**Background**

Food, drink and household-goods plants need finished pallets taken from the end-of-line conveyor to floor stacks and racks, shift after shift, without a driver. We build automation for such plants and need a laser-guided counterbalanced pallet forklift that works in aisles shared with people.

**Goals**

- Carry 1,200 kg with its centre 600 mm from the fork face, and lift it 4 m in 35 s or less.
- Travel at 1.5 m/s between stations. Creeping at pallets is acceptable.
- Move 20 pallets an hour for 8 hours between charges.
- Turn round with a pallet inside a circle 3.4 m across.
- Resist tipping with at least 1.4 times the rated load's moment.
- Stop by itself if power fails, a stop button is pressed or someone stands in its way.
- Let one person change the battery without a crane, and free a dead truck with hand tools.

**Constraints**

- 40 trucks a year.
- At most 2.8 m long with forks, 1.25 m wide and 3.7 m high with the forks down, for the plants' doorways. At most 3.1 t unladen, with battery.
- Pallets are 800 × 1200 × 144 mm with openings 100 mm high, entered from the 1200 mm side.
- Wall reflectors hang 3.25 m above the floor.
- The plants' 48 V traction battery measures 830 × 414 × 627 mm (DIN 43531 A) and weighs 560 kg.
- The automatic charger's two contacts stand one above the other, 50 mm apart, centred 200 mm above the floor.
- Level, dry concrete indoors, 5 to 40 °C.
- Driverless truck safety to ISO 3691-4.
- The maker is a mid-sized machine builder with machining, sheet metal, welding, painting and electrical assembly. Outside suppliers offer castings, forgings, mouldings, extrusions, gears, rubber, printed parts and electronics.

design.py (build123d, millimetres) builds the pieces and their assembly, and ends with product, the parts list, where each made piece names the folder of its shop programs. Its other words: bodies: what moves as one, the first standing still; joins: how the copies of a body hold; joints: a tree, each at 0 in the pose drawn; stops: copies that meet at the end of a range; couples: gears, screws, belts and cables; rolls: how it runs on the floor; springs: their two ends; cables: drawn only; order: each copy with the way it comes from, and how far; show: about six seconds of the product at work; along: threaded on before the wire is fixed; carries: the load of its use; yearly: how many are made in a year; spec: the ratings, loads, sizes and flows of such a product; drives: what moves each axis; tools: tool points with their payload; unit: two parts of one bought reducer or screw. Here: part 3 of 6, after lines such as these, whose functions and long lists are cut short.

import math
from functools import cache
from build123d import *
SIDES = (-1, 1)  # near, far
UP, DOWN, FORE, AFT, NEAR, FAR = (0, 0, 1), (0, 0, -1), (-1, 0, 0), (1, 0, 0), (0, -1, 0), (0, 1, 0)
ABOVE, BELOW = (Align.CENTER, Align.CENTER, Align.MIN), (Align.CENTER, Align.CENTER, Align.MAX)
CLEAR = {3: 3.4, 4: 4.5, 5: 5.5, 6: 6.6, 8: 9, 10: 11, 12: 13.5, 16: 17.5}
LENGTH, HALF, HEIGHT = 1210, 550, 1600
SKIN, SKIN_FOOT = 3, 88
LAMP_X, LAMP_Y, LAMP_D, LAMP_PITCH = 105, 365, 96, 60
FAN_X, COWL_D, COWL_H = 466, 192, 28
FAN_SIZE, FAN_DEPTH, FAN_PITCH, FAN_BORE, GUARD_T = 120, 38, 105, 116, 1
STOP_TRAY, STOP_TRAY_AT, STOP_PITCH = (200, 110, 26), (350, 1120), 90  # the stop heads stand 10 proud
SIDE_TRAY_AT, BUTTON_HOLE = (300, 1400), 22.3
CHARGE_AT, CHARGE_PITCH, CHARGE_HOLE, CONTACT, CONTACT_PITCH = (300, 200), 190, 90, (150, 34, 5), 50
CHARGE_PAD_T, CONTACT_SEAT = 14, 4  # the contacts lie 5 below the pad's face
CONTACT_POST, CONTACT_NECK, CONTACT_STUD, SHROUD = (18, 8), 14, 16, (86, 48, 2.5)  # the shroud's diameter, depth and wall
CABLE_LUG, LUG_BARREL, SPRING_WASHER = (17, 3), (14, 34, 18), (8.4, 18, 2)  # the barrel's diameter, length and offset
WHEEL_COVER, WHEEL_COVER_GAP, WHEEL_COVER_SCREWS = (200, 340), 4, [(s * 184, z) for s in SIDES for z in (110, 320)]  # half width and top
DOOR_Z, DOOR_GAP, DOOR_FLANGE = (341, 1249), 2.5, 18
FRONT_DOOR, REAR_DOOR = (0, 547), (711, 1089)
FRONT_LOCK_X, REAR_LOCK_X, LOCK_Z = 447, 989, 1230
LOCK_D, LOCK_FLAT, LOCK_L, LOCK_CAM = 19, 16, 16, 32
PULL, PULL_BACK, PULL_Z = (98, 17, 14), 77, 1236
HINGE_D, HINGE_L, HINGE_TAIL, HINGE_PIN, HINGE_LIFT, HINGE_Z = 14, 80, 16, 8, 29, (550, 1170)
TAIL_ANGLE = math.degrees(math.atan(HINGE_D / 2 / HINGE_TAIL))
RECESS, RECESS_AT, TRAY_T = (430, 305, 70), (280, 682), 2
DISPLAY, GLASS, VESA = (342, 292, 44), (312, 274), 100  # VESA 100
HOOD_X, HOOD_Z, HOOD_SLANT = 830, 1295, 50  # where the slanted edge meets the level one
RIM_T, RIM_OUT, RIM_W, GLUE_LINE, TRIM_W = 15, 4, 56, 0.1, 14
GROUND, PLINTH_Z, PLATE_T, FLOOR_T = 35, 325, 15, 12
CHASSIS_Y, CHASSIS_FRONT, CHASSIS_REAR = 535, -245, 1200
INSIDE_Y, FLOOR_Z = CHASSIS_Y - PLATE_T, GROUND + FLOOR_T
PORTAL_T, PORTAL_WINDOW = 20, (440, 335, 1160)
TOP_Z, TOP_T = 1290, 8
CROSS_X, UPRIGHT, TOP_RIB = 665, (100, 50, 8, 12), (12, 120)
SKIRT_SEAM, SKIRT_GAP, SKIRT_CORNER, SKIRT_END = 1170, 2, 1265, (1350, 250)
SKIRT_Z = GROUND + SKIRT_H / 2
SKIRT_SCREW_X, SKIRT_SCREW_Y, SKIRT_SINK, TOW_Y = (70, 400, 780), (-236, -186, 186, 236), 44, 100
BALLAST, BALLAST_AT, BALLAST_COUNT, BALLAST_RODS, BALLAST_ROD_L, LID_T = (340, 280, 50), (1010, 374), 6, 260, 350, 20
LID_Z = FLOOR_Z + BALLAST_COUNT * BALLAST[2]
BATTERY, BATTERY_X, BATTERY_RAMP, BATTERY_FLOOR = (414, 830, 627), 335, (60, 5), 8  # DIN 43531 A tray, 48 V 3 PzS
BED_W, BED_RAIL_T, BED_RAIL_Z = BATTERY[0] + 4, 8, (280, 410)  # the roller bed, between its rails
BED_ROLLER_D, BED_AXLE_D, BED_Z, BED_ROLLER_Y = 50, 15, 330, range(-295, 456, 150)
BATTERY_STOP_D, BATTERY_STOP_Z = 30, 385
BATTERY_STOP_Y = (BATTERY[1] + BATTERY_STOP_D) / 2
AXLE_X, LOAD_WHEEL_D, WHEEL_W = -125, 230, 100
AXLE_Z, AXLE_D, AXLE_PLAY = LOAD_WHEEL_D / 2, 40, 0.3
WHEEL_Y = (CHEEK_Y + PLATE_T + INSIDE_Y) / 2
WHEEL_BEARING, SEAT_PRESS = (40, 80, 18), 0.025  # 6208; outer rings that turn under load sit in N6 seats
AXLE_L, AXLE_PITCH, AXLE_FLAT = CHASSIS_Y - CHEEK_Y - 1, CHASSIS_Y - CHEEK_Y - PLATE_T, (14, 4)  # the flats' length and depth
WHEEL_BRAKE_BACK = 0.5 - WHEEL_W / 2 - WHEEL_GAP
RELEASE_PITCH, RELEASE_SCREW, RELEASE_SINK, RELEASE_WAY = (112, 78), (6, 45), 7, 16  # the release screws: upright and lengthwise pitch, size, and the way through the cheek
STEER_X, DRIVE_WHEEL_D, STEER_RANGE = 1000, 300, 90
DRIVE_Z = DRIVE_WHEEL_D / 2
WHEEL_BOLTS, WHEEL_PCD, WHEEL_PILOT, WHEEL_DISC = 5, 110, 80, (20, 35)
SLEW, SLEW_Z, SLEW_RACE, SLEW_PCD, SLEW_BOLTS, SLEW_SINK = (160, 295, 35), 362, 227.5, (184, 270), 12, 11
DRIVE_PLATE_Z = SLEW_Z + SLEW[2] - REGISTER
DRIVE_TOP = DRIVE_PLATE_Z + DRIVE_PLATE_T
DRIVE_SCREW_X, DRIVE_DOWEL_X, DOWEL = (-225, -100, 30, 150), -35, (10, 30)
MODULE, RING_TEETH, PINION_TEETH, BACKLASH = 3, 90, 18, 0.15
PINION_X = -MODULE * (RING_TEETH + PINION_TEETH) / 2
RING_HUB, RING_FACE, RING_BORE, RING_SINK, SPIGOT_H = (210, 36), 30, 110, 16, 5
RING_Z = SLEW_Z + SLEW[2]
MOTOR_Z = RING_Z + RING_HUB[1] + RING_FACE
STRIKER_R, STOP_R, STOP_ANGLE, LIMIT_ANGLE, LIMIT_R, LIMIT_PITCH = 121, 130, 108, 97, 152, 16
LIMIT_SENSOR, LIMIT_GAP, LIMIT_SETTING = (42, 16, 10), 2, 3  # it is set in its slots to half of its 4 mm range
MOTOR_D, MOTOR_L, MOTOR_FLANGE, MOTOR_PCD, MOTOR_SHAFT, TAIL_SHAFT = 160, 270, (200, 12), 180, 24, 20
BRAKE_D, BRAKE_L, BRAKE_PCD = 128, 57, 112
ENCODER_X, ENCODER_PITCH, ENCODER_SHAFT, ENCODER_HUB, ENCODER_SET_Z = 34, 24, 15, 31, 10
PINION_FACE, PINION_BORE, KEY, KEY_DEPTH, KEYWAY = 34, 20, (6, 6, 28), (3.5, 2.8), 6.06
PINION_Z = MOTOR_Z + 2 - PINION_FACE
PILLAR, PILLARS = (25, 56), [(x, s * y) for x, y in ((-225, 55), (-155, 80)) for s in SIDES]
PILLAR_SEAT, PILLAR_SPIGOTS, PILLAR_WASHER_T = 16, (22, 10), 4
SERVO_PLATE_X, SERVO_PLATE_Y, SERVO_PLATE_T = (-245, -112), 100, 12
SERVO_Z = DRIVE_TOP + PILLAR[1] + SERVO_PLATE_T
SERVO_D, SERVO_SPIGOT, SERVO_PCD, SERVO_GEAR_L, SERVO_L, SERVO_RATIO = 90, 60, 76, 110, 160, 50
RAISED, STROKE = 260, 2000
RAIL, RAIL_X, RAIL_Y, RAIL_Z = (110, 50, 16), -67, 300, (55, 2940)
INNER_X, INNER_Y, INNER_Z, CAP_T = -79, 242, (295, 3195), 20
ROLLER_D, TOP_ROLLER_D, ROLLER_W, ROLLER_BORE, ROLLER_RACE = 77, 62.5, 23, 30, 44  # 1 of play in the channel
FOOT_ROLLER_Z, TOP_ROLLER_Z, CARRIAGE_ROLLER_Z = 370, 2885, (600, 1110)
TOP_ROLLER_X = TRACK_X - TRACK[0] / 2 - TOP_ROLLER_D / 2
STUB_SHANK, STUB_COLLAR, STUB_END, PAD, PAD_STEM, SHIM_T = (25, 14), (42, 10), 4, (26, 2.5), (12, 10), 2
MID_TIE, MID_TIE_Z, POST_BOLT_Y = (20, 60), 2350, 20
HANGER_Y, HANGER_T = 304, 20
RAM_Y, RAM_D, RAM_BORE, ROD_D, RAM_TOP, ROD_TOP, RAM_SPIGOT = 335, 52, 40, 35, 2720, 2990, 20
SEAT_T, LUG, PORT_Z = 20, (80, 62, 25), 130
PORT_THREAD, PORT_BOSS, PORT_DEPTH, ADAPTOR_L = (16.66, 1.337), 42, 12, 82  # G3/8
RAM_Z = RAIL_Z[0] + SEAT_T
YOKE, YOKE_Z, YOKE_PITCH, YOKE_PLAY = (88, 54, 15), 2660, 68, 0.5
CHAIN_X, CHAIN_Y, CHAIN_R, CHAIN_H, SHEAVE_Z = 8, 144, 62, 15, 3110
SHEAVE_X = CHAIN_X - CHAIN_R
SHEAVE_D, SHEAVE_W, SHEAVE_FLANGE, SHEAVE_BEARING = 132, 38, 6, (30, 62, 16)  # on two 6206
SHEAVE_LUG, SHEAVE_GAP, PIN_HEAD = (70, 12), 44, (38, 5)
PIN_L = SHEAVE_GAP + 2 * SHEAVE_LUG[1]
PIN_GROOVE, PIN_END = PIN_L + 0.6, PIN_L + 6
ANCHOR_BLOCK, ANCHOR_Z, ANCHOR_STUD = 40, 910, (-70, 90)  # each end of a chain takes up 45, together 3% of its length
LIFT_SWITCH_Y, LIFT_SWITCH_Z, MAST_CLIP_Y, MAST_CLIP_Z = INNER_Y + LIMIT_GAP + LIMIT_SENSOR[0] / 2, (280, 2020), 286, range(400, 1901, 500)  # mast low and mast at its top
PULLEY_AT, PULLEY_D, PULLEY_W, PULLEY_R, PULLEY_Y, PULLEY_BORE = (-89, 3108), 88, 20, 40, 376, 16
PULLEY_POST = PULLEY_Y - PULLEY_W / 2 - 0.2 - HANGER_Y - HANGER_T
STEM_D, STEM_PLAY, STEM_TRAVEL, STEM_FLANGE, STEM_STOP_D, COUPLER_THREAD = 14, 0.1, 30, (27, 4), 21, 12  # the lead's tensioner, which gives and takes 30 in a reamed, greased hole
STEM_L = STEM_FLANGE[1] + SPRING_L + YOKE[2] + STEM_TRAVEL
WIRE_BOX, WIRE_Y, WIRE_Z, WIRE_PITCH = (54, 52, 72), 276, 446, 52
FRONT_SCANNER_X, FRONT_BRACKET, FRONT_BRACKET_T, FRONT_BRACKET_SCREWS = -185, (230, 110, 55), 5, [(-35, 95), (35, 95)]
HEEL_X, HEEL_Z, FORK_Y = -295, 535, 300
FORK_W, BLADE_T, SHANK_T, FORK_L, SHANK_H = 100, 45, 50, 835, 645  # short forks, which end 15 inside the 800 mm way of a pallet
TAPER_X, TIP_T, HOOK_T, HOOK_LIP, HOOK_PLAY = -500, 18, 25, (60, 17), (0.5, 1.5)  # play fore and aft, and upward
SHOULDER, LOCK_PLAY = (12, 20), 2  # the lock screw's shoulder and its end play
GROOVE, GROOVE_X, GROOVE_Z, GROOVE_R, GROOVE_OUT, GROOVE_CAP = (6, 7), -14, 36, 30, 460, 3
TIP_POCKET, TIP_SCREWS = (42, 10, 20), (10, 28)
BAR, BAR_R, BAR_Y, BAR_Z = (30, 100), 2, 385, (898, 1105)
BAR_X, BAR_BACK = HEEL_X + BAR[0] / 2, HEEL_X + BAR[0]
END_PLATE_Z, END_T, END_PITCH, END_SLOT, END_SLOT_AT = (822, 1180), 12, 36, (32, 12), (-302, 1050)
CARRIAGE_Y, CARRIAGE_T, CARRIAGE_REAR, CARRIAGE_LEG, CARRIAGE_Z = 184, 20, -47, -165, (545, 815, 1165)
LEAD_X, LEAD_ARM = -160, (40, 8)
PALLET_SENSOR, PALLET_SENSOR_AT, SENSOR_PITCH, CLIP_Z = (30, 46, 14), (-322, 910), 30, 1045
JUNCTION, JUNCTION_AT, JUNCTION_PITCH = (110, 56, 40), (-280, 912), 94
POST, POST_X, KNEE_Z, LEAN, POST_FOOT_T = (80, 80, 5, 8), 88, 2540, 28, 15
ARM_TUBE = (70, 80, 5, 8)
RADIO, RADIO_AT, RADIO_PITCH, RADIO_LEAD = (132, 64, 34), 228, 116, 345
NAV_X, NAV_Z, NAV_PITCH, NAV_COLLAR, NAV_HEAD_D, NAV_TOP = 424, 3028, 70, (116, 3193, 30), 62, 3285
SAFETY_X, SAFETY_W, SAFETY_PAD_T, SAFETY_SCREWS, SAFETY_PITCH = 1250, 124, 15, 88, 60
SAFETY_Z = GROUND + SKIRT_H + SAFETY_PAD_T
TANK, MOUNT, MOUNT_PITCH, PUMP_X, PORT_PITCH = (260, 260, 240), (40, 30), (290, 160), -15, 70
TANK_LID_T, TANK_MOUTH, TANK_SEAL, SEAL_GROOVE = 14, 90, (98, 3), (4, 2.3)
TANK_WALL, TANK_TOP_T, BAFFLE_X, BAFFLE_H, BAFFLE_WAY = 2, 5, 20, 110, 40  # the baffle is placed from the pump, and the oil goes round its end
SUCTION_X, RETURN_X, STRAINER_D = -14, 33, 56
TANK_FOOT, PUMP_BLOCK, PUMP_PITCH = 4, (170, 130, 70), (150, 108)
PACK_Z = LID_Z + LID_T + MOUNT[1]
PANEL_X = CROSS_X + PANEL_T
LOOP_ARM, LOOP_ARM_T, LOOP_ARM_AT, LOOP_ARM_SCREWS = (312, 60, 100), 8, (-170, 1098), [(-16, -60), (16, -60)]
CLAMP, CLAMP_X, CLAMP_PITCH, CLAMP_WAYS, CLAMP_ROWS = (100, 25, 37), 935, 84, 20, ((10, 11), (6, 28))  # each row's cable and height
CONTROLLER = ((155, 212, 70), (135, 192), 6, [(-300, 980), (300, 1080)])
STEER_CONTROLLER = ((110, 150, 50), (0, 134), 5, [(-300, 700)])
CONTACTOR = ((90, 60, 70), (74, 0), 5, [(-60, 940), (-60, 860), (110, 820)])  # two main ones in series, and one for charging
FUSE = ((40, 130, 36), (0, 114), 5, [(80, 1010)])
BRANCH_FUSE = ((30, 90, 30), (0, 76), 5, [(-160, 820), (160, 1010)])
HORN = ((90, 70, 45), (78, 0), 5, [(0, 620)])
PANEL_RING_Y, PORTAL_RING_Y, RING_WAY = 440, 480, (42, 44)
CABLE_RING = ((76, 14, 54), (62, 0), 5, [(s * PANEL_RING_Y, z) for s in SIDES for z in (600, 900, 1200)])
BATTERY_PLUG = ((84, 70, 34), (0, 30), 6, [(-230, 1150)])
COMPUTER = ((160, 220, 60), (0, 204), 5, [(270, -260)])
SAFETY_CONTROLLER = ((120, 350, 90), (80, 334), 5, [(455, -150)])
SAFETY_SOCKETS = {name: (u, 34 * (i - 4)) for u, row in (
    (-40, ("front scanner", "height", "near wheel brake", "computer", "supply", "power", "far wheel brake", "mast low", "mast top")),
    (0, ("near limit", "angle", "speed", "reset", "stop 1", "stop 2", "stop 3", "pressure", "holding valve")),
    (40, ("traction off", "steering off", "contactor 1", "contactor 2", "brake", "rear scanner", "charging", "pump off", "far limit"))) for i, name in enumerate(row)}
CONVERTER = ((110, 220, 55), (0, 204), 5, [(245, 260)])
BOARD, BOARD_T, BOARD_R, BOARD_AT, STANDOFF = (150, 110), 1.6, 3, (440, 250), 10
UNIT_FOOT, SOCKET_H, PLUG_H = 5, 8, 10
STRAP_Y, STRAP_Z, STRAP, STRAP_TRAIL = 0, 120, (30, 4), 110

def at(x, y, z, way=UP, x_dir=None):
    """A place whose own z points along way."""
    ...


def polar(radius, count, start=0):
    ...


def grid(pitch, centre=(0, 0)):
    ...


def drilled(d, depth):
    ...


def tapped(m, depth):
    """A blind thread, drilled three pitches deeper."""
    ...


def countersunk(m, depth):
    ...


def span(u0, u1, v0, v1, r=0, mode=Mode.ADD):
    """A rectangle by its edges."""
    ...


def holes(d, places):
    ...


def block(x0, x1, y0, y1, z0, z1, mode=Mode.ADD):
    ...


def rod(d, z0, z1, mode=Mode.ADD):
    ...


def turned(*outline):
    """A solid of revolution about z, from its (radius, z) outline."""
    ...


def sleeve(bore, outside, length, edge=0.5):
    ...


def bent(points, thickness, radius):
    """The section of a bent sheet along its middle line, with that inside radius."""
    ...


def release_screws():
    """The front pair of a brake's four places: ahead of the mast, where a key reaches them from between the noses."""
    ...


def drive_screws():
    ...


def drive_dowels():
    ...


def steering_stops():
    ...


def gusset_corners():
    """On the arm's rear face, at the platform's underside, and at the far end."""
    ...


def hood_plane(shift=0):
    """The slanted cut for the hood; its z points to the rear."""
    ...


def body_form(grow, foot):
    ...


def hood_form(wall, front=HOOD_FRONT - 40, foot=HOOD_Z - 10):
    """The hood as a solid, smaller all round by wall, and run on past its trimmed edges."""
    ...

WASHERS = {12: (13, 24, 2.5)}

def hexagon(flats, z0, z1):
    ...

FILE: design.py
def make_steering_gearbox():
    with BuildPart() as case:
        rod(SERVO_SPIGOT - 0.03, -3, 0)
        rod(SERVO_D, 0, SERVO_GEAR_L - 20)
        with BuildSketch(Plane.XY.offset(SERVO_GEAR_L - 20)):
            RectangleRounded(SERVO_D, SERVO_D, 10)
        extrude(amount=20)
        with Locations(*[at(x, y, 0, DOWN) for x, y in polar(SERVO_PCD / 2, 4, 45)]):
            drilled(6, 12)
        rod(25.1, -3, SERVO_GEAR_L, Mode.SUBTRACT)
        rod(60.2, 29.9, SERVO_GEAR_L - 29.9, Mode.SUBTRACT)
    return case.part


def make_steering_output():
    shoulder = PINION_Z + PINION_FACE - SERVO_Z
    end = shoulder - PINION_FACE + 1
    with BuildPart() as shaft:
        rod(PINION_BORE, end, shoulder)
        chamfer(shaft.edges().group_by(Axis.Z)[0], 0.5)
        rod(25, shoulder, 30)
        rod(60, 30, SERVO_GEAR_L - 30)  # planet carrier
        rod(14.4, 50, SERVO_GEAR_L, Mode.SUBTRACT)
        with Locations(at(0, 0, end, DOWN)):
            drilled(6, 16)
        with BuildSketch(Plane.YZ.offset(PINION_BORE / 2 - KEY_DEPTH[0])):
            with Locations((0, shoulder - PINION_FACE / 2)):
                SlotOverall(KEY[2], KEY[0], rotation=90)
        extrude(amount=KEY[1], mode=Mode.SUBTRACT)
    return shaft.part


def make_steering_stator():
    with BuildPart() as motor:
        with BuildSketch():
            RectangleRounded(80, 80, 9)
        extrude(amount=SERVO_L - 30)
        rod(72, SERVO_L - 30, SERVO_L)  # absolute encoder and holding brake
        block(-16, 16, -62, -38, 80, 112)
        rod(14.1, 0, SERVO_L - 25, Mode.SUBTRACT)
        rod(41, 19.9, SERVO_L - 49.9, Mode.SUBTRACT)
    return motor.part


def make_steering_rotor():
    with BuildPart() as rotor:
        rod(14, 52 - SERVO_GEAR_L, SERVO_L - 26)
        rod(40, 20, SERVO_L - 50)
    return rotor.part


def make_limit_sensor():
    with BuildPart() as sensor:
        with BuildSketch():
            Rectangle(*LIMIT_SENSOR[:2])
            with GridLocations(LIMIT_PITCH, 0, 2, 1):
                SlotCenterToCenter(LIMIT_SETTING, CLEAR[4], mode=Mode.SUBTRACT)
        extrude(amount=LIMIT_SENSOR[2])
    return sensor.part


# ---------------------------------------------------------------- Bought: lift

def ram_heights():
    top = RAM_TOP - 60
    return top - 50 - STROKE + RAISED, top - 50 - STROKE, top


def make_ram_barrel():
    _, low, high = ram_heights()
    r, bore = RAM_D / 2, RAM_BORE / 2
    with BuildPart() as barrel:
        add(turned((0, RAM_Z - SEAT_T + 1), (RAM_SPIGOT / 2 - 1, RAM_Z - SEAT_T + 1), (RAM_SPIGOT / 2, RAM_Z - SEAT_T + 2), (RAM_SPIGOT / 2, RAM_Z), (r, RAM_Z), (r, RAM_TOP - 26),
                   (r + 3, RAM_TOP - 26), (r + 3, RAM_TOP - 2), (r + 1, RAM_TOP), (ROD_D / 2 + 0.05, RAM_TOP), (ROD_D / 2 + 0.05, high), (bore, high), (bore, low),
                   (6, low), (6, low - 15), (bore, low - 15), (bore, RAM_Z + 30), (0, RAM_Z + 30)))
        with Locations(at(0, 0, PORT_Z, AFT)):
            rod(26, bore + 1, PORT_BOSS)  # G3/8 port with its burst valve
            rod(8, 0, PORT_BOSS, Mode.SUBTRACT)
            rod(PORT_THREAD[0], PORT_BOSS - PORT_DEPTH - 2, PORT_BOSS, Mode.SUBTRACT)
    return barrel.part


def make_port_adaptor():
    """Screwed into the ram from inside the truck: its hexagon and the hose's nut stand clear behind the portal. z = 0 seals on the port."""
    with BuildPart() as adaptor:
        rod(PORT_THREAD[0], -PORT_DEPTH, ADAPTOR_L)
        rod(22, 0, ADAPTOR_L - 26)
        extrude(*hexagon(22, ADAPTOR_L - 26, ADAPTOR_L - PORT_DEPTH))
        Hole(4)
    return adaptor.part


def make_ram_rod():
    piston = ram_heights()[0]
    r, end = RAM_BORE / 2 - 0.05, ROD_TOP + LUG[2] - 2
    return turned((0, piston), (r, piston), (r, piston + 50), (ROD_D / 2, piston + 50), (ROD_D / 2, ROD_TOP), (RAM_SPIGOT / 2, ROD_TOP),
                  (RAM_SPIGOT / 2, end - 1), (RAM_SPIGOT / 2 - 1, end), (0, end))


def make_chain_anchor():
    """The anchor bolt with the first links of its leaf chain; the rest is among the cables. z = 0 is the middle of its block."""
    (low, top), pitch = ANCHOR_STUD, 15.875
    with BuildPart() as anchor:
        rod(16, low, top)
        with BuildSketch(Plane.XZ):
            span(-10, 10, top, top + 34, 5)
        extrude(amount=13, both=True)
        block(-11, 11, -9, 9, top + 12, top + 35, Mode.SUBTRACT)
        for i in range(4):
            with BuildSketch(Plane.XZ):
                with Locations((0, top + 22 + (i + 0.5) * pitch)):
                    SlotCenterToCenter(pitch, CHAIN_H - i % 2, rotation=90)
            extrude(amount=8.5 - 2.4 * (i % 2), both=True)
        with Locations(at(0, 0, top + 22, FAR)):
            Cylinder(3, 30)
    return anchor.part


def groove_path():
    """Corners of the sensor lead's channel, from the tip to the back of the shank."""
    return [(TIP_POCKET[0] - FORK_L - 6, GROOVE_Z), (GROOVE_X, GROOVE_Z), (GROOVE_X, GROOVE_OUT), (GROOVE_X + GROOVE_R + 2, GROOVE_OUT)]


def make_fork():
    """The heel is the origin, and z runs across the fork's width from the sensor's side, where a welded strip closes the lead's channel.

    The upper hook pulls on the back of the upper bar and the shank presses on the lower bar. If the tip is pushed up, the lower hook takes it.
    """
    (long, high, deep), (upper, lower), (slack, lift) = TIP_POCKET, HOOK_LIP, HOOK_PLAY
    top, bottom, back = BAR_Z[1] + BAR[1] / 2 - HEEL_Z, BAR_Z[0] - BAR[1] / 2 - HEEL_Z - lift, BAR[0] + slack
    relief = top - BAR[1] - 20
    with BuildPart() as fork:
        with BuildSketch() as outline:
            Polygon((0, 0), (0, bottom - HOOK_T), (back + 20, bottom - HOOK_T), (back + 20, bottom + lower), (back, bottom + lower), (back, bottom), (0, bottom),
                    (0, relief - 20), (-slack, relief), (-slack, top), (BAR[0], top), (BAR[0], top - upper), (BAR[0] + HOOK_T, top - upper),
                    (BAR[0] + HOOK_T, SHANK_H), (-SHANK_T, SHANK_H), (-SHANK_T, BLADE_T), (-FORK_L, BLADE_T), (-FORK_L, BLADE_T - TIP_T), (TAPER_X, 0), align=None)
            fillet(outline.vertices().sort_by_distance((-SHANK_T, BLADE_T, 0))[0], 12)
        extrude(amount=FORK_W)
        with BuildSketch(Plane.XY.offset(GROOVE_CAP)):
            add(bent(groove_path(), GROOVE[0], GROOVE_R - GROOVE[0] / 2))
        extrude(amount=GROOVE[1], dir=UP, mode=Mode.SUBTRACT)
        with BuildSketch():
            span(-FORK_L - 10, long - FORK_L, GROOVE_Z - high / 2, GROOVE_Z + high / 2, 3.5)
        extrude(amount=deep, mode=Mode.SUBTRACT)
        with Locations(*[at(x - FORK_L, GROOVE_Z, deep, DOWN) for x in TIP_SCREWS]):
            tapped(3, 6)
        with Locations(at(BAR[0] / 2, SHANK_H, FORK_W / 2, FAR)):
            drilled(CLEAR[SHOULDER[0]], HOOK_T)
            drilled(20, HOOK_T - SHOULDER[1] + LOCK_PLAY)
    return fork.part


def make_fork_lock_screw():
    """ISO 7379; z = 0 is the end of its shoulder."""
    d, long = SHOULDER
    with BuildPart() as pin:
        rod(10, -16, -3)
        chamfer(pin.edges().group_by(Axis.Z)[0], 0.9)
        rod(7.9, -3, 0)
        rod(d, 0, long)
        rod(18, long, long + 8)
        extrude(*hexagon(6, long + 3, long + 8), mode=Mode.SUBTRACT)
    return pin.part


def make_height_sensor():
    """Its back lies on z = 0; y is up."""
    deep, wide, high = WIRE_BOX
    with BuildPart() as sensor:
        Box(wide, high, deep, align=ABOVE)
        fillet(sensor.edges().filter_by(Axis.X).group_by(Axis.Z)[-1], 6)
        with Locations(*[(x, y, deep) for x, y in grid((0, WIRE_PITCH), (RAIL_Y - 10 - WIRE_Y, 0))]):
            drilled(CLEAR[5], deep)
            drilled(10, deep - 20)
        with Locations(at(0, high / 2, RAIL_X - RAIL[0] / 2 - LEAD_X, FAR)):
            rod(10, 0, 8)
    return sensor.part


def make_oil_tank():
    """14 L to the lid and filled with 12. The rams draw 5, which leaves 70 of oil over the strainer and the return pipe's mouth."""
    long, wide = (size - 2 * TANK_WALL for size in TANK[:2])
    with BuildPart() as tank:
        with BuildSketch():
            RectangleRounded(MOUNT_PITCH[0] + 40, TANK[1], 10)
            holes(CLEAR[8], grid(MOUNT_PITCH))
        extrude(amount=TANK_FOOT)
        with BuildSketch():
            RectangleRounded(*TANK[:2], 15)
        extrude(amount=TANK[2])
        with BuildSketch(Plane.XY.offset(TANK_FOOT)):
            RectangleRounded(long, wide, 15 - TANK_WALL)
        extrude(amount=TANK[2] - TANK_TOP_T - TANK_FOOT, mode=Mode.SUBTRACT)
        with Locations((PUMP_X + BAFFLE_X, BAFFLE_WAY / 2, TANK_FOOT)):
            Box(TANK_WALL, wide - BAFFLE_WAY, BAFFLE_H, align=ABOVE)
        with Locations((PUMP_X, 0, TANK[2])):
            Box(*PUMP_BLOCK[:2], TANK_LID_T, align=BELOW)
            drilled(TANK_MOUTH, TANK_LID_T)
        with BuildSketch(Plane.XY.offset(TANK[2])):
            with Locations((PUMP_X, 0)):
                Circle(TANK_SEAL[0] / 2 + SEAL_GROOVE[0])
                Circle(TANK_SEAL[0] / 2, mode=Mode.SUBTRACT)
        extrude(amount=-SEAL_GROOVE[1], mode=Mode.SUBTRACT)
        with Locations(*[(x, y, TANK[2]) for x, y in grid(PUMP_PITCH, (PUMP_X, 0))]):
            drilled(8, 12)
        with Locations((100, 50)):
            rod(44, TANK[2], TANK[2] + 36)  # filler and breather
            rod(30, TANK[2] - TANK_LID_T, TANK[2] + 30, Mode.SUBTRACT)
    return tank.part


def make_pump_block():
    """z = 0 is the tank's lid, and the gear pump hangs in the oil."""
    long, wide, high = PUMP_BLOCK
    strainer, gallery = 12 - TANK[2], high / 2
    with BuildPart() as pump:
        Box(*PUMP_BLOCK, align=ABOVE)
        with GridLocations(*PUMP_PITCH, 2, 2):
            Hole(CLEAR[8] / 2)
        for _, y in grid((0, PORT_PITCH)):
            with BuildSketch(Plane.YZ.offset(-long / 2)):
                with Locations((y, gallery)):
                    RegularPolygon(11, 6, major_radius=False)  # G3/8
            extrude(amount=-14)
        with Locations(at(long / 2, -28, gallery, AFT), at(20, wide / 2, gallery, FAR)):
            rod(38, 0, 62)  # coils of the lowering valve and the holding valve
        with Locations(at(20, -wide / 2, gallery, NEAR)):
            rod(22, 0, 45)  # transducer
        rod(TANK_MOUTH - 4, -80, 0)  # gear pump
        with Locations((SUCTION_X, 0)):
            rod(22, strainer, -80)  # suction pipe and strainer
            rod(STRAINER_D, strainer, strainer + 22)
            rod(16, strainer, -40, Mode.SUBTRACT)
            rod(10, -40, gallery + 6, Mode.SUBTRACT)
        with Locations((RETURN_X, 0)):
            rod(16, strainer + 28, -80)  # return pipe
            rod(12, strainer + 28, gallery, Mode.SUBTRACT)
        with Locations(at(0, 0, gallery, FORE)):
            rod(8, -SUCTION_X, long / 4, Mode.SUBTRACT)
        with Locations(at(-long / 4, 0, gallery, FAR)):
            rod(10, -PORT_PITCH / 2 - 6, PORT_PITCH / 2 + 6, Mode.SUBTRACT)
        with Locations(*[at(-long / 4, y, gallery, FORE) for _, y in grid((0, PORT_PITCH))]):
            rod(8, 0, long, Mode.SUBTRACT)
    return pump.part


def make_pump_motor():
    with BuildPart() as motor:
        with BuildSketch():
            RectangleRounded(*PUMP_BLOCK[:2], 6)
            holes(CLEAR[8], grid(PUMP_PITCH))
        extrude(amount=10)
        rod(110, 10, 24)
        rod(150, 24, 260)
        fillet(motor.edges().group_by(Axis.Z)[-1], 10)
        block(-112, -65, -40, 40, 170, 240)
    return motor.part


def make_rubber_mount():
    with BuildPart() as mount:
        rod(MOUNT[0], 0, MOUNT[1])
        rod(8, -16, 0)
        rod(8, MOUNT[1] - 9, MOUNT[1], Mode.SUBTRACT)
    return mount.part


# ---------------------------------------------------------------- Bought: electrics

def make_battery_tray():
    """Both ends are ramped underneath, to run up onto a roller, and the far end has an eye to draw it by."""
    (long, wide, high), (run, rise) = BATTERY, BATTERY_RAMP
    with BuildPart() as battery:
        with BuildSketch(Plane.YZ):
            half = [(wide / 2 - run, 0), (wide / 2, rise), (wide / 2, high)]
            Polygon(*half, *[(-y, z) for y, z in half[::-1]], align=None)
        extrude(amount=long / 2, both=True)
        fillet(battery.edges().filter_by(Axis.Z), 6)
        block(5 - long / 2, long / 2 - 5, 5 - wide / 2, wide / 2 - 5, BATTERY_FLOOR, high, Mode.SUBTRACT)
        with BuildSketch(Plane.YZ):
            span(wide / 2 - 4, wide / 2 + 50, 120, 190, 3)
            holes(30, [(wide / 2 + 22, 155)])
        extrude(amount=5, both=True)
    return battery.part


def make_battery_cells():
    """24 cells with their caps and links."""
    long, wide, high = BATTERY[0] - 10, BATTERY[1] - 10, BATTERY[2] - 50
    with BuildPart() as cells:
        block(-long / 2, long / 2, -wide / 2, wide / 2, BATTERY_FLOOR, high)
        with BuildSketch(Plane.XY.offset(high)):
            with GridLocations(long / 6, wide / 4, 6, 4):
                Circle(15)
            with GridLocations(long / 3, wide / 8, 3, 8):
                SlotOverall(long / 6 + 28, 26)
        extrude(amount=24)
    return cells.part


def boxed(unit, sockets=(), studs=()):
    """An electrical unit on its mounting foot, with its sockets and terminal studs on top."""
    (long, wide, high), pitch, m, _ = unit
    inset = (0, wide - pitch[1] + 2 * m + 2) if pitch[1] else (long - pitch[0] + 2 * m + 2, 0)
    with BuildPart() as box:
        with BuildSketch():
            RectangleRounded(long, wide, 4)
            holes(CLEAR[m], grid(pitch))
        extrude(amount=UNIT_FOOT)
        with BuildSketch():
            RectangleRounded(long - inset[0], wide - inset[1], 4)
        extrude(amount=high)
        chamfer(box.edges().group_by(Axis.Z)[-1], 2)
        for x, y in sockets:
            block(x - 10, x + 10, y - 7, y + 7, high - 3, high + SOCKET_H)
        for spot in studs:
            with Locations(spot):
                rod(14, high - 3, high + SOCKET_H)
    return box.part


def make_motor_controller():
    return boxed(CONTROLLER, grid((80, 28), (0, -46)), [(-40, 60), (40, 60), (-30, 0), (0, 0), (30, 0)])


def make_steering_controller():
    return boxed(STEER_CONTROLLER, grid((60, 80)) + [(x, 0) for x in (-30, 0, 30)])


def make_contactor():
    return boxed(CONTACTOR, [(0, -18)], [(-18, 12), (18, 12)])


def make_main_fuse():
    return boxed(FUSE, [], grid((0, 70)))


def make_branch_fuse():
    return boxed(BRANCH_FUSE, [], grid((0, 40)))


def make_key_fuse():
    return make_branch_fuse()


def make_cable_ring():
    wide, high = RING_WAY
    with BuildPart() as ring:
        add(boxed(CABLE_RING))
        block(-wide / 2, wide / 2, -wide, wide, UNIT_FOOT, UNIT_FOOT + high, Mode.SUBTRACT)
    return ring.part


def make_horn():
    return boxed(HORN, [(0, 20)])


def make_battery_plug():
    (long, wide, high), pitch, m, _ = BATTERY_PLUG
    with BuildPart() as plug:
        with BuildSketch():
            RectangleRounded(2 * long, wide, 6)
            holes(CLEAR[m], grid(pitch))
        extrude(amount=high)
        block(-long + 20, -long + 32, -wide / 2, wide / 2, high, high + 22)  # handle of the battery's half
    return plug.part


def make_computer():
    return boxed(COMPUTER, [(x, y) for x in (-50, 0, 50) for y in (-66, -22, 22, 66)])


def make_safety_controller():
    return boxed(SAFETY_CONTROLLER, SAFETY_SOCKETS.values())


def make_converter():
    return boxed(CONVERTER, grid((0, 140)) + [(30, 0)])


def make_charge_pad():
    """Its rim and its middle rib stand over the contacts, so that nothing flat can bridge them.

    Behind, a shroud with a wall between the poles lines the holes in the shell and the chassis, and reaches past the terminals.
    """
    d, deep, wall = SHROUD
    with BuildPart() as pad:
        with BuildSketch():
            RectangleRounded(CHARGE_PITCH + 24, CHARGE_HOLE + 20, 8)
            holes(CONTACT_NECK, grid((0, CONTACT_PITCH)))
        extrude(amount=CHARGE_PAD_T)
        with BuildSketch():
            Circle(d / 2)
            Circle(d / 2 - wall, mode=Mode.SUBTRACT)
            Rectangle(d - wall, wall)
        extrude(amount=-deep)
        with Locations(*[(x, 0, CHARGE_PAD_T) for x, _ in grid((CHARGE_PITCH, 0))]):
            countersunk(6, CHARGE_PAD_T)
        with BuildSketch(Plane.XY.offset(CONTACT_SEAT)):
            with GridLocations(0, CONTACT_PITCH, 1, 2):
                RectangleRounded(*CONTACT[:2], 5)
        extrude(amount=CHARGE_PAD_T, mode=Mode.SUBTRACT)
    return pad.part

def make_charge_contact():
    """Moulded into the pad, which closes round its neck. Its post stands out behind, and the lug is clamped on the post's shoulder, with no plastic in the joint."""
    d, high = CONTACT_POST
    with BuildPart() as contact:
        with BuildSketch():
            RectangleRounded(*CONTACT[:2], 5)
        extrude(amount=CONTACT[2])
        rod(CONTACT_NECK, -CONTACT_SEAT, 0)
        rod(d, -high, -CONTACT_SEAT)
        rod(8, -high - CONTACT_STUD, -high)
    return contact.part


def make_contact_lug():
    """Angled, so that its cable leaves along the stud."""
    (wide, thick), (d, long, aside) = CABLE_LUG, LUG_BARREL
    with BuildPart() as lug:
        with BuildSketch():
            SlotCenterPoint((aside / 2, 0), (0, 0), wide)
            holes(SPRING_WASHER[0], [(0, 0)])
        extrude(amount=thick)
        with Locations((aside, 0)):
            rod(d, thick, long)
    return lug.part


def make_contact_washer():
    return sleeve(*SPRING_WASHER, 0)


def make_static_strap():
    """Its end trails on the floor, and the slot lets it down as it wears."""
    wide, t = STRAP
    with BuildPart() as strap:
        with BuildSketch(Plane.XZ):
            add(bent([(t / 2, STRAP_Z + 45), (t / 2, t / 2), (STRAP_TRAIL, t / 2)], t, 40))
        extrude(amount=wide / 2, both=True)
        with BuildSketch(Plane.YZ):
            with Locations((0, STRAP_Z + 15)):
                SlotCenterToCenter(30, CLEAR[8], rotation=90)
        extrude(amount=t, mode=Mode.SUBTRACT)
    return strap.part


def scanner_outline(radius, back):
    Circle(radius)
    span(-back, 0, -radius, radius)
    span(-2 * radius, -back, -radius, radius, mode=Mode.SUBTRACT)


def make_safety_scanner_optics():
    """The foot and the conical window; the unit stands on its head."""
    with BuildPart() as optics:
        add(turned((0, 0), (42, 0), (42, 26), (31, 34), (50, 112), (0, 112)))
        block(-SAFETY_W, LENGTH + 2 - SAFETY_X, -SAFETY_W, SAFETY_W, 0, 112, Mode.SUBTRACT)
        with Locations(*[at(x, y, 0, DOWN) for x, y in grid((0, SAFETY_PITCH))]):
            drilled(6, 12)
    return optics.part


def make_safety_scanner_housing():
    with BuildPart() as housing:
        with BuildSketch(Plane.XY.offset(112)):
            scanner_outline(SAFETY_W / 2, SAFETY_X - LENGTH - 2)
        extrude(amount=84)
        fillet(housing.edges().group_by(Axis.Z)[-1].filter_by(lambda e: e.center().X > LENGTH + 3 - SAFETY_X), 30)
    return housing.part


def make_front_scanner_housing():
    with BuildPart() as housing:
        with BuildSketch():
            RectangleRounded(100, 106, 14)
        extrude(amount=46)
        with Locations(*[at(x, y, 0, DOWN) for x, y in grid((0, SAFETY_PITCH))]):
            drilled(6, 12)
    return housing.part


def make_front_scanner_optics():
    return turned((0, 46), (32, 46), (43, 76), (43, 80), (0, 80))


def make_navigation_scanner():
    collar, z, high = NAV_COLLAR
    with BuildPart() as scanner:
        with BuildSketch():
            RectangleRounded(90, 90, 14)
        extrude(amount=z - NAV_Z)
        rod(collar, z - NAV_Z, z - NAV_Z + high)
        fillet(scanner.edges().group_by(Axis.Z)[-1], 6)
        with Locations(*[at(x, y, 0, DOWN) for x, y in grid((NAV_PITCH, NAV_PITCH))]):
            drilled(6, 12)
        with Locations(*[at(x, -45, 36, NEAR) for x in (-18, 14)]):
            rod(14, 0, 8)  # M12 sockets
        rod(20.1, z - NAV_Z, NAV_TOP, Mode.SUBTRACT)
    return scanner.part


def make_navigation_head():
    foot = NAV_COLLAR[1] - NAV_Z
    with BuildPart() as head:
        rod(20, foot, foot + NAV_COLLAR[2] + 1)
        rod(NAV_HEAD_D, foot + NAV_COLLAR[2] + 0.5, NAV_TOP - NAV_Z)
        fillet(head.edges().group_by(Axis.Z)[-1], 16)
    return head.part


def make_radio():
    long, wide, high = RADIO
    with BuildPart() as radio:
        Box(long, wide, high, align=ABOVE)
        fillet(radio.edges().group_by(Axis.Z)[-1], 4)
        with Locations(*[(x, 0, high) for x, _ in grid((RADIO_PITCH, 0))]):
            drilled(CLEAR[5], high)
            drilled(10, high - 12)
    return radio.part


def make_aerial():
    return turned((0, 0), (7, 0), (7, 30), (5.5, 34), (4, 100), (2.5, 104), (0, 104))


def make_lamp_base():
    with BuildPart() as base:
        rod(LAMP_D, 0, 18)
        with Locations(*[at(x, y, 0, DOWN) for x, y in grid((LAMP_PITCH, 0))]):
            drilled(5, 15)
    return base.part


def make_lamp_lens():
    with BuildPart() as lens:
        rod(LAMP_D, 18, 72)
        fillet(lens.edges().group_by(Axis.Z)[-1], 26)
        rod(LAMP_D - 30, 18, 56, Mode.SUBTRACT)
    return lens.part


def make_fan_frame():
    with BuildPart() as frame:
        with BuildSketch(Plane.XY, Plane.XY.offset(FAN_DEPTH - 5)):
            RectangleRounded(FAN_SIZE, FAN_SIZE, 6)
            holes(4.3, grid((FAN_PITCH, FAN_PITCH)))
        extrude(amount=5)
        rod(FAN_SIZE - 0.4, 0, FAN_DEPTH)
        rod(FAN_BORE, 0, FAN_DEPTH, Mode.SUBTRACT)
        with BuildSketch():
            Circle(27)
            Rectangle(FAN_BORE + 1, 5)
            Rectangle(5, FAN_BORE + 1)
        extrude(amount=4.5)
        rod(8, 4.5, 24)
    return frame.part


def make_fan_rotor():
    with BuildPart() as rotor:
        with Locations(*[Rot(0, 0, 72 * i) * Pos(40, 0, 21) * Rot(40, 0, 0) for i in range(5)]):
            Box(29, 34, 1.5)
        rod(54, 4.7, FAN_DEPTH - 1)
        rod(8.1, 0, 24, Mode.SUBTRACT)
    return rotor.part


def make_fan_guard():
    with BuildPart() as guard:
        with BuildSketch():
            for r in range(FAN_BORE // 2 + 1, 10, -8):
                Circle(r)
                Circle(r - 2, mode=Mode.SUBTRACT)
            for angle in (45, 135):
                SlotCenterToCenter(FAN_PITCH * math.sqrt(2), 9, rotation=angle)
            holes(CLEAR[4], grid((FAN_PITCH, FAN_PITCH)))
        extrude(amount=-GUARD_T)
    return guard.part


def make_display():
    with BuildPart() as display:
        Box(*DISPLAY, align=ABOVE)
        fillet(display.edges().filter_by(Axis.Z), 4)
        with Locations((0, 0, DISPLAY[2])):
            Box(GLASS[0] + 3, GLASS[1] + 3, 3, align=BELOW, mode=Mode.SUBTRACT)
        with Locations(*[at(x, y, 0, DOWN) for x, y in grid((VESA, VESA))]):
            drilled(4, 10)
    return display.part


def make_display_glass():
    with BuildPart() as glass:
        Box(*GLASS, 2.5, align=ABOVE)
    return glass.part


def panel_unit(collar_h):
    """The collar, threaded neck and contact block of a 22 mm panel unit."""
    with BuildPart() as body:
        rod(29.5, 0, collar_h)
        fillet(body.edges().group_by(Axis.Z)[-1], 1.2)
        rod(22, -13, 0)
        block(-7.5, 7.5, -7.5, 7.5, -45, -13)
    return body.part


def make_stop_body():
    with BuildPart() as body:
        add(panel_unit(11))
        rod(18.2, 0, 11, Mode.SUBTRACT)
    return body.part


def make_stop_head():
    with BuildPart() as head:
        rod(40, 20, 39)
        fillet(head.edges().group_by(Axis.Z)[-1], 9)
        rod(18, 5, 20)
    return head.part


def make_reset_button():
    return panel_unit(12)


def make_key_switch():
    with BuildPart() as switch:
        add(panel_unit(9))
        block(-4, 4, -1.1, 1.1, -8, 9, Mode.SUBTRACT)
    return switch.part


def make_pendant_socket():
    with BuildPart() as socket:
        add(panel_unit(8))
        rod(12, -4, 8, Mode.SUBTRACT)  # M12, eight poles
    return socket.part


def make_panel_nut():
    with BuildPart() as nut:
        extrude(*hexagon(27, 0, 6))
        Hole(11)
    return nut.part


def make_tip_sensor():
    long, high, deep = TIP_POCKET
    with BuildPart() as sensor:
        with BuildSketch():
            span(1, long - 4, 0.2 - high / 2, high / 2 - 0.2, 1)
        extrude(amount=deep - 1)
        with Locations(*[(x, 0, deep - 1) for x in TIP_SCREWS]):
            drilled(CLEAR[3], deep)
            drilled(6, 8)
    return sensor.part


def make_pallet_sensor():
    with BuildPart() as sensor:
        Box(*PALLET_SENSOR, align=ABOVE)
        fillet(sensor.edges().filter_by(Axis.Z), 3)
        with GridLocations(0, SENSOR_PITCH, 1, 2):
            Hole(CLEAR[4] / 2)
    return sensor.part


def make_lead_clip():
    with BuildPart() as clip:
        Box(28, 28, 3, align=ABOVE)
        block(-5, 5, -14, -2, 3, 13)
        with Locations(at(0, -8, 7, AFT)):
            Cylinder(3.6, 12, mode=Mode.SUBTRACT)
    return clip.part


def make_lead_coupler():
    with BuildPart() as coupler:
        extrude(*hexagon(17, 0, 6))
        rod(10, -COUPLER_THREAD, 0)
        rod(12, 6, 40)
    return coupler.part


def make_junction_box():
    with BuildPart() as box:
        Box(*JUNCTION, align=ABOVE)
        fillet(box.edges().filter_by(Axis.Z), 3)
        with Locations(*[(x, 0, JUNCTION[2]) for x, _ in grid((JUNCTION_PITCH, 0))]):
            drilled(CLEAR[5], JUNCTION[2])
            drilled(10, JUNCTION[2] - 12)
    return box.part


# ---------------------------------------------------------------- Bought: door fittings and trim

def hinge_half(way):
    """A drop-shaped barrel with its tail on +x; one flank of the tail is welded on."""
    r, tip, long = HINGE_D / 2, math.hypot(HINGE_D / 2, HINGE_TAIL), way * HINGE_L / 2
    with BuildPart() as half:
        with BuildSketch():
            Circle(r)
            Polygon((0, 0), *polar(r, 1, TAIL_ANGLE - 90), (tip, 0), *polar(r, 1, 90 - TAIL_ANGLE), align=None)
        extrude(amount=long)
        add(turned((0, 0), (tip + 1, 0), (tip + 1, 0.7 * long), (4, long), (0, long)), mode=Mode.INTERSECT)
    return half.part


def make_hinge_pin_half():
    with BuildPart() as half:
        add(hinge_half(-1))
        rod(HINGE_PIN, 0, HINGE_LIFT)
        chamfer(half.edges().group_by(Axis.Z)[-1], 1.2)
    return half.part


def make_hinge_socket_half():
    with BuildPart() as half:
        add(hinge_half(1))
        rod(HINGE_PIN + 0.2, 0, HINGE_LIFT + 1, Mode.SUBTRACT)
    return half.part


def make_lock_barrel():
    with BuildPart() as barrel:
        rod(LOCK_D, -LOCK_L, 0)
        Box(LOCK_FLAT, LOCK_D, 2 * LOCK_L, mode=Mode.INTERSECT)
        rod(23, 0, 2.5)
        chamfer(barrel.edges().group_by(Axis.Z)[-1], 1)
        Hole(6.55)
    return barrel.part


def make_lock_nut():
    with BuildPart() as nut:
        extrude(*hexagon(22, -SKIN - 3, -SKIN))
        Hole(LOCK_D / 2)
    return nut.part


def make_lock_cam():
    """The plug with its cranked cam, which points to +y when locked."""
    root, grip = -LOCK_L - 1.2, -2 * SKIN - 1.5
    with BuildPart() as cam:
        with BuildSketch(Plane.YZ):
            Polygon((-6, root - 1), (17, root - 1), (17, grip - 1), (LOCK_CAM, grip - 1), (LOCK_CAM, grip + 1), (15, grip + 1), (15, root + 1), (-6, root + 1), align=None)
        extrude(amount=6, both=True)
        rod(13, root - 1, 2.5)
        block(-1.1, 1.1, -4, 4, -10, 3, Mode.SUBTRACT)
    return cam.part


def make_door_pull():
    (long, high, deep), catch = PULL, -SKIN - 0.3
    with BuildPart() as pull:
        Box(long + 6, high + 6, 1.5, align=ABOVE)
        Box(long, high, deep, align=BELOW)
        with BuildSketch(Plane.YZ):
            Polygon((-high / 2 - 0.7, catch), (-high / 2, catch - 4), (high / 2, catch - 4), (high / 2 + 0.7, catch), align=None)  # barbs
        extrude(amount=15, both=True)
        block(1.5 - long / 2, long / 2 - 1.5, 1.5 - high / 2, high / 2 - 1.5, 1.5 - deep, 2, Mode.SUBTRACT)
    return pull.part


def make_edge_trim():
    """Stuck along the slanted edge of the shell; its lip closes the gap to the hood."""
    with BuildPart() as lip:
        add(body_form(0, HOOD_Z))
        split(bisect_by=hood_plane(2))
        add(hood_form(-0.8), mode=Mode.SUBTRACT)
    with BuildPart() as trim:
        add(body_form(2, HOOD_Z))
        add(body_form(0, HOOD_Z - 10), mode=Mode.SUBTRACT)
        add(lip.part)
        split(bisect_by=hood_plane(5), keep=Keep.BOTTOM)
        split(bisect_by=hood_plane(5 - TRIM_W))
    return trim.part


# ---------------------------------------------------------------- Where the pieces stand

def out(s):
    """The way out of the truck on that side."""
    return 0, s, 0


def handed(x, y, z):
    """Near and far places of a piece whose own +y points outward."""
    return [Pos(x, -y, z) * Rot(180, 0, 0), Pos(x, y, z)]


def on(place, spots, z=0, way=UP):
    return [place * at(x, y, z, way) for x, y in spots]


def on_panel(unit):
    return [at(CROSS_X, y, z, FORE) if unit is BATTERY_PLUG else at(PANEL_X, y, z, AFT) for y, z in unit[3]]


def on_portal(unit):
    return [at(SKIN + PORTAL_T, y, z, AFT) for y, z in unit[3]]


def on_shelf(unit):
    return [Pos(x, y, TOP_Z) for x, y in unit[3]]


def feet(places, *units):
    return [spot for unit in units for place in places(unit) for spot in on(place, grid(unit[1]), UNIT_FOOT)]


def gusset_strip_place():
    low, _, end = gusset_corners()
    rise = math.degrees(math.atan2(end[1] - low[1], end[0] - low[0]))
    return Pos((low[0] + end[0]) / 2, 0, (low[1] + end[1]) / 2) * Rot(0, -rise, 0)


STEER = Pos(STEER_X, 0, 0)
DRIVE_AXLE = at(STEER_X, 0, DRIVE_Z, FAR)
BRAKE = STEER * Pos(0, 0, MOTOR_Z + MOTOR_L)
ENCODER = BRAKE * Pos(0, 0, BRAKE_L + 2)
SERVO = STEER * Pos(PINION_X, 0, SERVO_Z) * Rot(0, 0, 180 / PINION_TEETH)
PINION = SERVO * Pos(0, 0, PINION_Z - SERVO_Z)
SERVO_CASE = STEER * Pos(PINION_X, 0, SERVO_Z)
LOAD_AXLES = [at(AXLE_X, s * WHEEL_Y, AXLE_Z, out(s), DOWN) for s in SIDES]
RELEASES = [at(x, s * (WHEEL_Y + WHEEL_BRAKE_BACK + RELEASE_SINK - 0.8), z, out(-s)) for s in SIDES for x, z in release_screws()]
WHEEL_BEARINGS = [axle * Pos(0, 0, z) for axle in LOAD_AXLES for z in (-WHEEL_W / 2, WHEEL_W / 2 - WHEEL_BEARING[2])]
BED_ROLLERS = [at(BATTERY_X, y, BED_Z, AFT) for y in BED_ROLLER_Y]
BATTERY_STOPS = [at(BATTERY_X, s * BATTERY_STOP_Y, BATTERY_STOP_Z, AFT) for s in SIDES]
PILLAR_ENDS = on(STEER, PILLARS, DRIVE_PLATE_Z, DOWN) + on(STEER, PILLARS, SERVO_Z)
STEER_LIMITS = [STEER * Rot(0, 0, s * LIMIT_ANGLE) * Pos(LIMIT_R, 0, DRIVE_TOP) for s in SIDES]
STACKS = [Pos(BALLAST_AT[0], s * BALLAST_AT[1], 0) for s in SIDES]
PACK = STACKS[1] * Pos(0, 0, PACK_Z)
PUMP = PACK * Pos(PUMP_X, 0, TANK[2])
BOARD_PLACE = Pos(*BOARD_AT, TOP_Z + STANDOFF)
STUBS = ([at(RAIL_X, s * INNER_Y, FOOT_ROLLER_Z, out(s)) for s in SIDES]
         + [at(INNER_X, s * CARRIAGE_Y, z, out(s)) for z in CARRIAGE_ROLLER_Z for s in SIDES]
         + [at(TOP_ROLLER_X, s * (RAIL_Y - RAIL[2]), TOP_ROLLER_Z, out(-s)) for s in SIDES])
ROLLERS = [stub * Pos(0, 0, STUB_COLLAR[1]) for stub in STUBS]
SHEAVES = [at(SHEAVE_X, s * CHAIN_Y, SHEAVE_Z, out(s)) for s in SIDES]
SHEAVE_BEARINGS = [sheave * Pos(0, 0, z) for sheave in SHEAVES for z in (-SHEAVE_BEARING[2], 0)]
SHEAVE_LUGS = [Pos(SHEAVE_X, s * CHAIN_Y + i * (PIN_L - SHEAVE_LUG[1]) / 2, SHEAVE_Z) for s in SIDES for i in SIDES]
CIRCLIPS = [roller * Pos(0, 0, ROLLER_W) for roller in ROLLERS] + [sheave * Pos(0, 0, PIN_GROOVE - PIN_L / 2) for sheave in SHEAVES]
ANCHORS = [Pos(x, s * CHAIN_Y, z) for x, z in ((CHAIN_X, MID_TIE_Z), (CHAIN_X - 2 * CHAIN_R, ANCHOR_Z)) for s in SIDES]
PORTS = [at(RAIL_X + PORT_BOSS, s * RAM_Y, PORT_Z, AFT) for s in SIDES]
RAIL_FRONT = RAIL_X - RAIL[0] / 2
LIFT_SWITCHES = [at(RAIL_FRONT, LIFT_SWITCH_Y, z, FORE) for z in LIFT_SWITCH_Z]
MAST_CLIPS = [at(RAIL_FRONT, MAST_CLIP_Y, z, FORE, DOWN) for z in MAST_CLIP_Z]
PULLEY = at(PULLEY_AT[0], -HANGER_Y - HANGER_T, PULLEY_AT[1], NEAR)
PULLEY_END = PULLEY_POST + PULLEY_W + 0.4
COUPLER = Pos(PULLEY_AT[0] + PULLEY_R, -PULLEY_Y, YOKE_Z + YOKE[2] / 2 + STEM_TRAVEL)
STEM = COUPLER * Pos(0, 0, -STEM_L)
SPRING = STEM * Pos(0, 0, STEM_FLANGE[1])
WIRE_SENSOR = at(RAIL_FRONT, -WIRE_Y, WIRE_Z, FORE, NEAR)
FRONT_SCANNER = Pos(FRONT_SCANNER_X, 0, RAIL_Z[0] + FRONT_BRACKET_T)
REAR_SCANNER = Pos(SAFETY_X, 0, SAFETY_Z)
FORKS = [at(HEEL_X, s * FORK_Y + FORK_W / 2, HEEL_Z, NEAR) for s in SIDES]
TIPS = [fork * at(-FORK_L, GROOVE_Z, TIP_POCKET[2], DOWN) for fork in FORKS]
END_Y = BAR_Y + END_T
PALLET = at(PALLET_SENSOR_AT[0], -END_Y, PALLET_SENSOR_AT[1], NEAR)
JUNCTION_PLACE = at(BAR_BACK, *JUNCTION_AT, AFT)
ARM = Pos(POST_X, 0, KNEE_Z) * Rot(0, LEAN, 0)
RADIO_PLACE = ARM * at(-ARM_TUBE[0] / 2, 0, RADIO_AT, FORE, UP)
NAV = Pos(NAV_X, 0, NAV_Z)
FAN = Pos(FAN_X, 0, HEIGHT - FAN_DEPTH)
SCREEN = at(RECESS_AT[0], SKIN - HALF, RECESS_AT[1], NEAR)
STOP_TRAYS = [at(LENGTH - SKIN, s * STOP_TRAY_AT[0], STOP_TRAY_AT[1], AFT) for s in SIDES] + [at(SIDE_TRAY_AT[0], HALF - SKIN, SIDE_TRAY_AT[1], FAR)]
STOPS, CONTROLS = [[tray * Pos(side * s * STOP_PITCH / 2, 0, -STOP_TRAY[2]) for s, tray in zip((-1, 1, -1), STOP_TRAYS)] for side in (1, -1)]
PANEL_NUTS = [place * Pos(0, 0, -6 - TRAY_T) for place in STOPS + CONTROLS]
LOOP_ARM_PLACE, CLAMP_PLACE = Pos(PANEL_X, *LOOP_ARM_AT), Pos(CLAMP_X, *LOOP_ARM_AT)
WIRE_END = at(LEAD_X, -WIRE_Y, CARRIAGE_Z[2], DOWN)
CHARGE = at(CHARGE_AT[0], HALF, CHARGE_AT[1], FAR)
TERMINALS = on(CHARGE, grid((0, CONTACT_PITCH)), CONTACT_SEAT - CONTACT_POST[1], DOWN)
# A hinge line, the way in which its fixed tail lies, and how far its door opens. A door: name, side, hinge line and lock.
FRONT_HINGE, REAR_HINGE, HINGE_Y = (-HINGE_D / 2, 90, 198), (REAR_DOOR[0] - DOOR_GAP / 2, 180, 178), HALF + HINGE_D / 2
DOORS = [("Screen door", -1, FRONT_HINGE, FRONT_LOCK_X), ("Battery door", 1, FRONT_HINGE, FRONT_LOCK_X),
         ("Near service door", -1, REAR_HINGE, REAR_LOCK_X), ("Far service door", 1, REAR_HINGE, REAR_LOCK_X)]
HINGE_PINS = [Pos(x, s * HINGE_Y, z) * Rot(0, 0, s * (TAIL_ANGLE - tail)) for _, s, (x, tail, _), _ in DOORS for z in HINGE_Z]
HINGES = [Pos(line[0], s * HINGE_Y, z) * Rot(0, 0, -s * TAIL_ANGLE) for _, s, line, _ in DOORS for z in HINGE_Z]
LOCKS = [at(x, s * HALF, LOCK_Z, out(s), (-s, 0, 0)) for _, s, _, x in DOORS]

# Threads in metal on the drive, the axles, the mast and the carriage get medium thread locker, and so do the levelling rods.
FASTENERS = {
    "Skirt screw": ("ISO4762 M10x30", [at(x, s * INSIDE_Y, SKIRT_Z, out(-s)) for s in SIDES for x in SKIRT_SCREW_X]),
    "Rear skirt screw": ("ISO4762 M12x120", [at(SKIRT_END[0] - SKIRT_SINK, y, SKIRT_Z, AFT) for y in SKIRT_SCREW_Y]),
    "Wheel cover screw": ("ISO7380 M6x16", [at(CHASSIS_REAR + SKIN, y, z, AFT) for y, z in WHEEL_COVER_SCREWS]),
    "Battery roller screw": ("ISO4017 M8x20", [axle * at(0, 0, s * (BED_W / 2 + BED_RAIL_T), (0, 0, s)) for axle in BED_ROLLERS for s in SIDES]),
    "Battery stop screw": ("ISO4017 M10x25", [bar * at(0, 0, s * (BED_W / 2 + BED_RAIL_T), (0, 0, s)) for bar in BATTERY_STOPS for s in SIDES]),
    "Axle screw": ("ISO4762 M6x45", [axle * at(AXLE_D / 2 - AXLE_FLAT[1], 0, s * AXLE_PITCH / 2, AFT) for axle in LOAD_AXLES for s in SIDES]),
    "Strap screw": ("ISO4762 M8x16", [at(CROSS_X + PLATE_T + STRAP[1], STRAP_Y, STRAP_Z, AFT)]),
    "Ballast rod": (f"ROD M12x{BALLAST_ROD_L}", [spot for stack in STACKS for spot in on(stack, grid((BALLAST_RODS, 0)), GROUND + BALLAST_ROD_L)]),
    "Ballast washer": ("ISO7089 M12", [spot for stack in STACKS for spot in on(stack, grid((BALLAST_RODS, 0)), LID_Z + LID_T)]),
    "Ballast nut": ("ISO4032 M12", [spot for stack in STACKS for spot in on(stack, grid((BALLAST_RODS, 0)), LID_Z + LID_T + WASHERS[12][2])]),
    "Tank screw": ("ISO4762 M8x12", on(PACK, grid(MOUNT_PITCH), TANK_FOOT)),
    "Tank seal": ("ORING {}x{}".format(*TANK_SEAL), [PUMP * Pos(0, 0, TANK_SEAL[1] / 2 - SEAL_GROOVE[1])]),
    "Pump screw": ("ISO4762 M8x90", on(PUMP, grid(PUMP_PITCH), PUMP_BLOCK[2] + 10)),
    "Slewing screw": ("ISO4762 M10x40", on(STEER, polar(SLEW_PCD[1] / 2, SLEW_BOLTS), SLEW_Z + SLEW_SINK, DOWN)),
    "Ring gear screw": ("ISO4762 M10x100", on(STEER, polar(SLEW_PCD[0] / 2, SLEW_BOLTS), MOTOR_Z - RING_SINK)),
    "Striker screw": ("ISO4762 M10x16", on(STEER, [(STRIKER_R, 0)], RING_Z + RING_HUB[1], DOWN)),
    "Steering stop screw": ("ISO4762 M10x20", on(STEER, steering_stops(), DRIVE_TOP)),
    "Limit sensor screw": ("ISO4762 M4x16", [spot for sensor in STEER_LIMITS + LIFT_SWITCHES for spot in on(sensor, grid((LIMIT_PITCH, 0)), LIMIT_SENSOR[2])]),
    "Motor screw": ("ISO4762 M8x25", on(STEER, polar(MOTOR_PCD / 2, 4, 45), MOTOR_Z + MOTOR_FLANGE[1])),
    "Brake screw": ("ISO4762 M6x70", on(BRAKE, polar(BRAKE_PCD / 2, 3, 60), BRAKE_L)),
    "Encoder screw": ("ISO4762 M4x20", on(BRAKE, grid((0, ENCODER_PITCH), (ENCODER_X, 0)), BRAKE_L + 14)),
    "Encoder set screw": ("ISO4026 M4x8", [ENCODER * at(-ENCODER_HUB / 2, 0, ENCODER_SET_Z, FORE)]),
    "Wheel bolt": ("ISO4017 M12x35", on(DRIVE_AXLE, polar(WHEEL_PCD / 2, WHEEL_BOLTS), WHEEL_DISC[0], DOWN)),
    "Servo screw": ("ISO4762 M6x20", on(SERVO_CASE, polar(SERVO_PCD / 2, 4, 45), -SERVO_PLATE_T, DOWN)),
    "Pinion screw": ("ISO4762 M6x16", [PINION * at(0, 0, -3, DOWN)]),
    "Pillar screw": ("ISO4762 M10x25", [end * Pos(0, 0, PILLAR_WASHER_T) for end in PILLAR_ENDS]),
    "Drive plate screw": ("ISO4762 M12x45", on(STEER, drive_screws(), DRIVE_TOP)),
    "Drive plate dowel": ("ISO2338 10x30", on(STEER, drive_dowels(), DRIVE_PLATE_Z - DOWEL[1] / 2)),
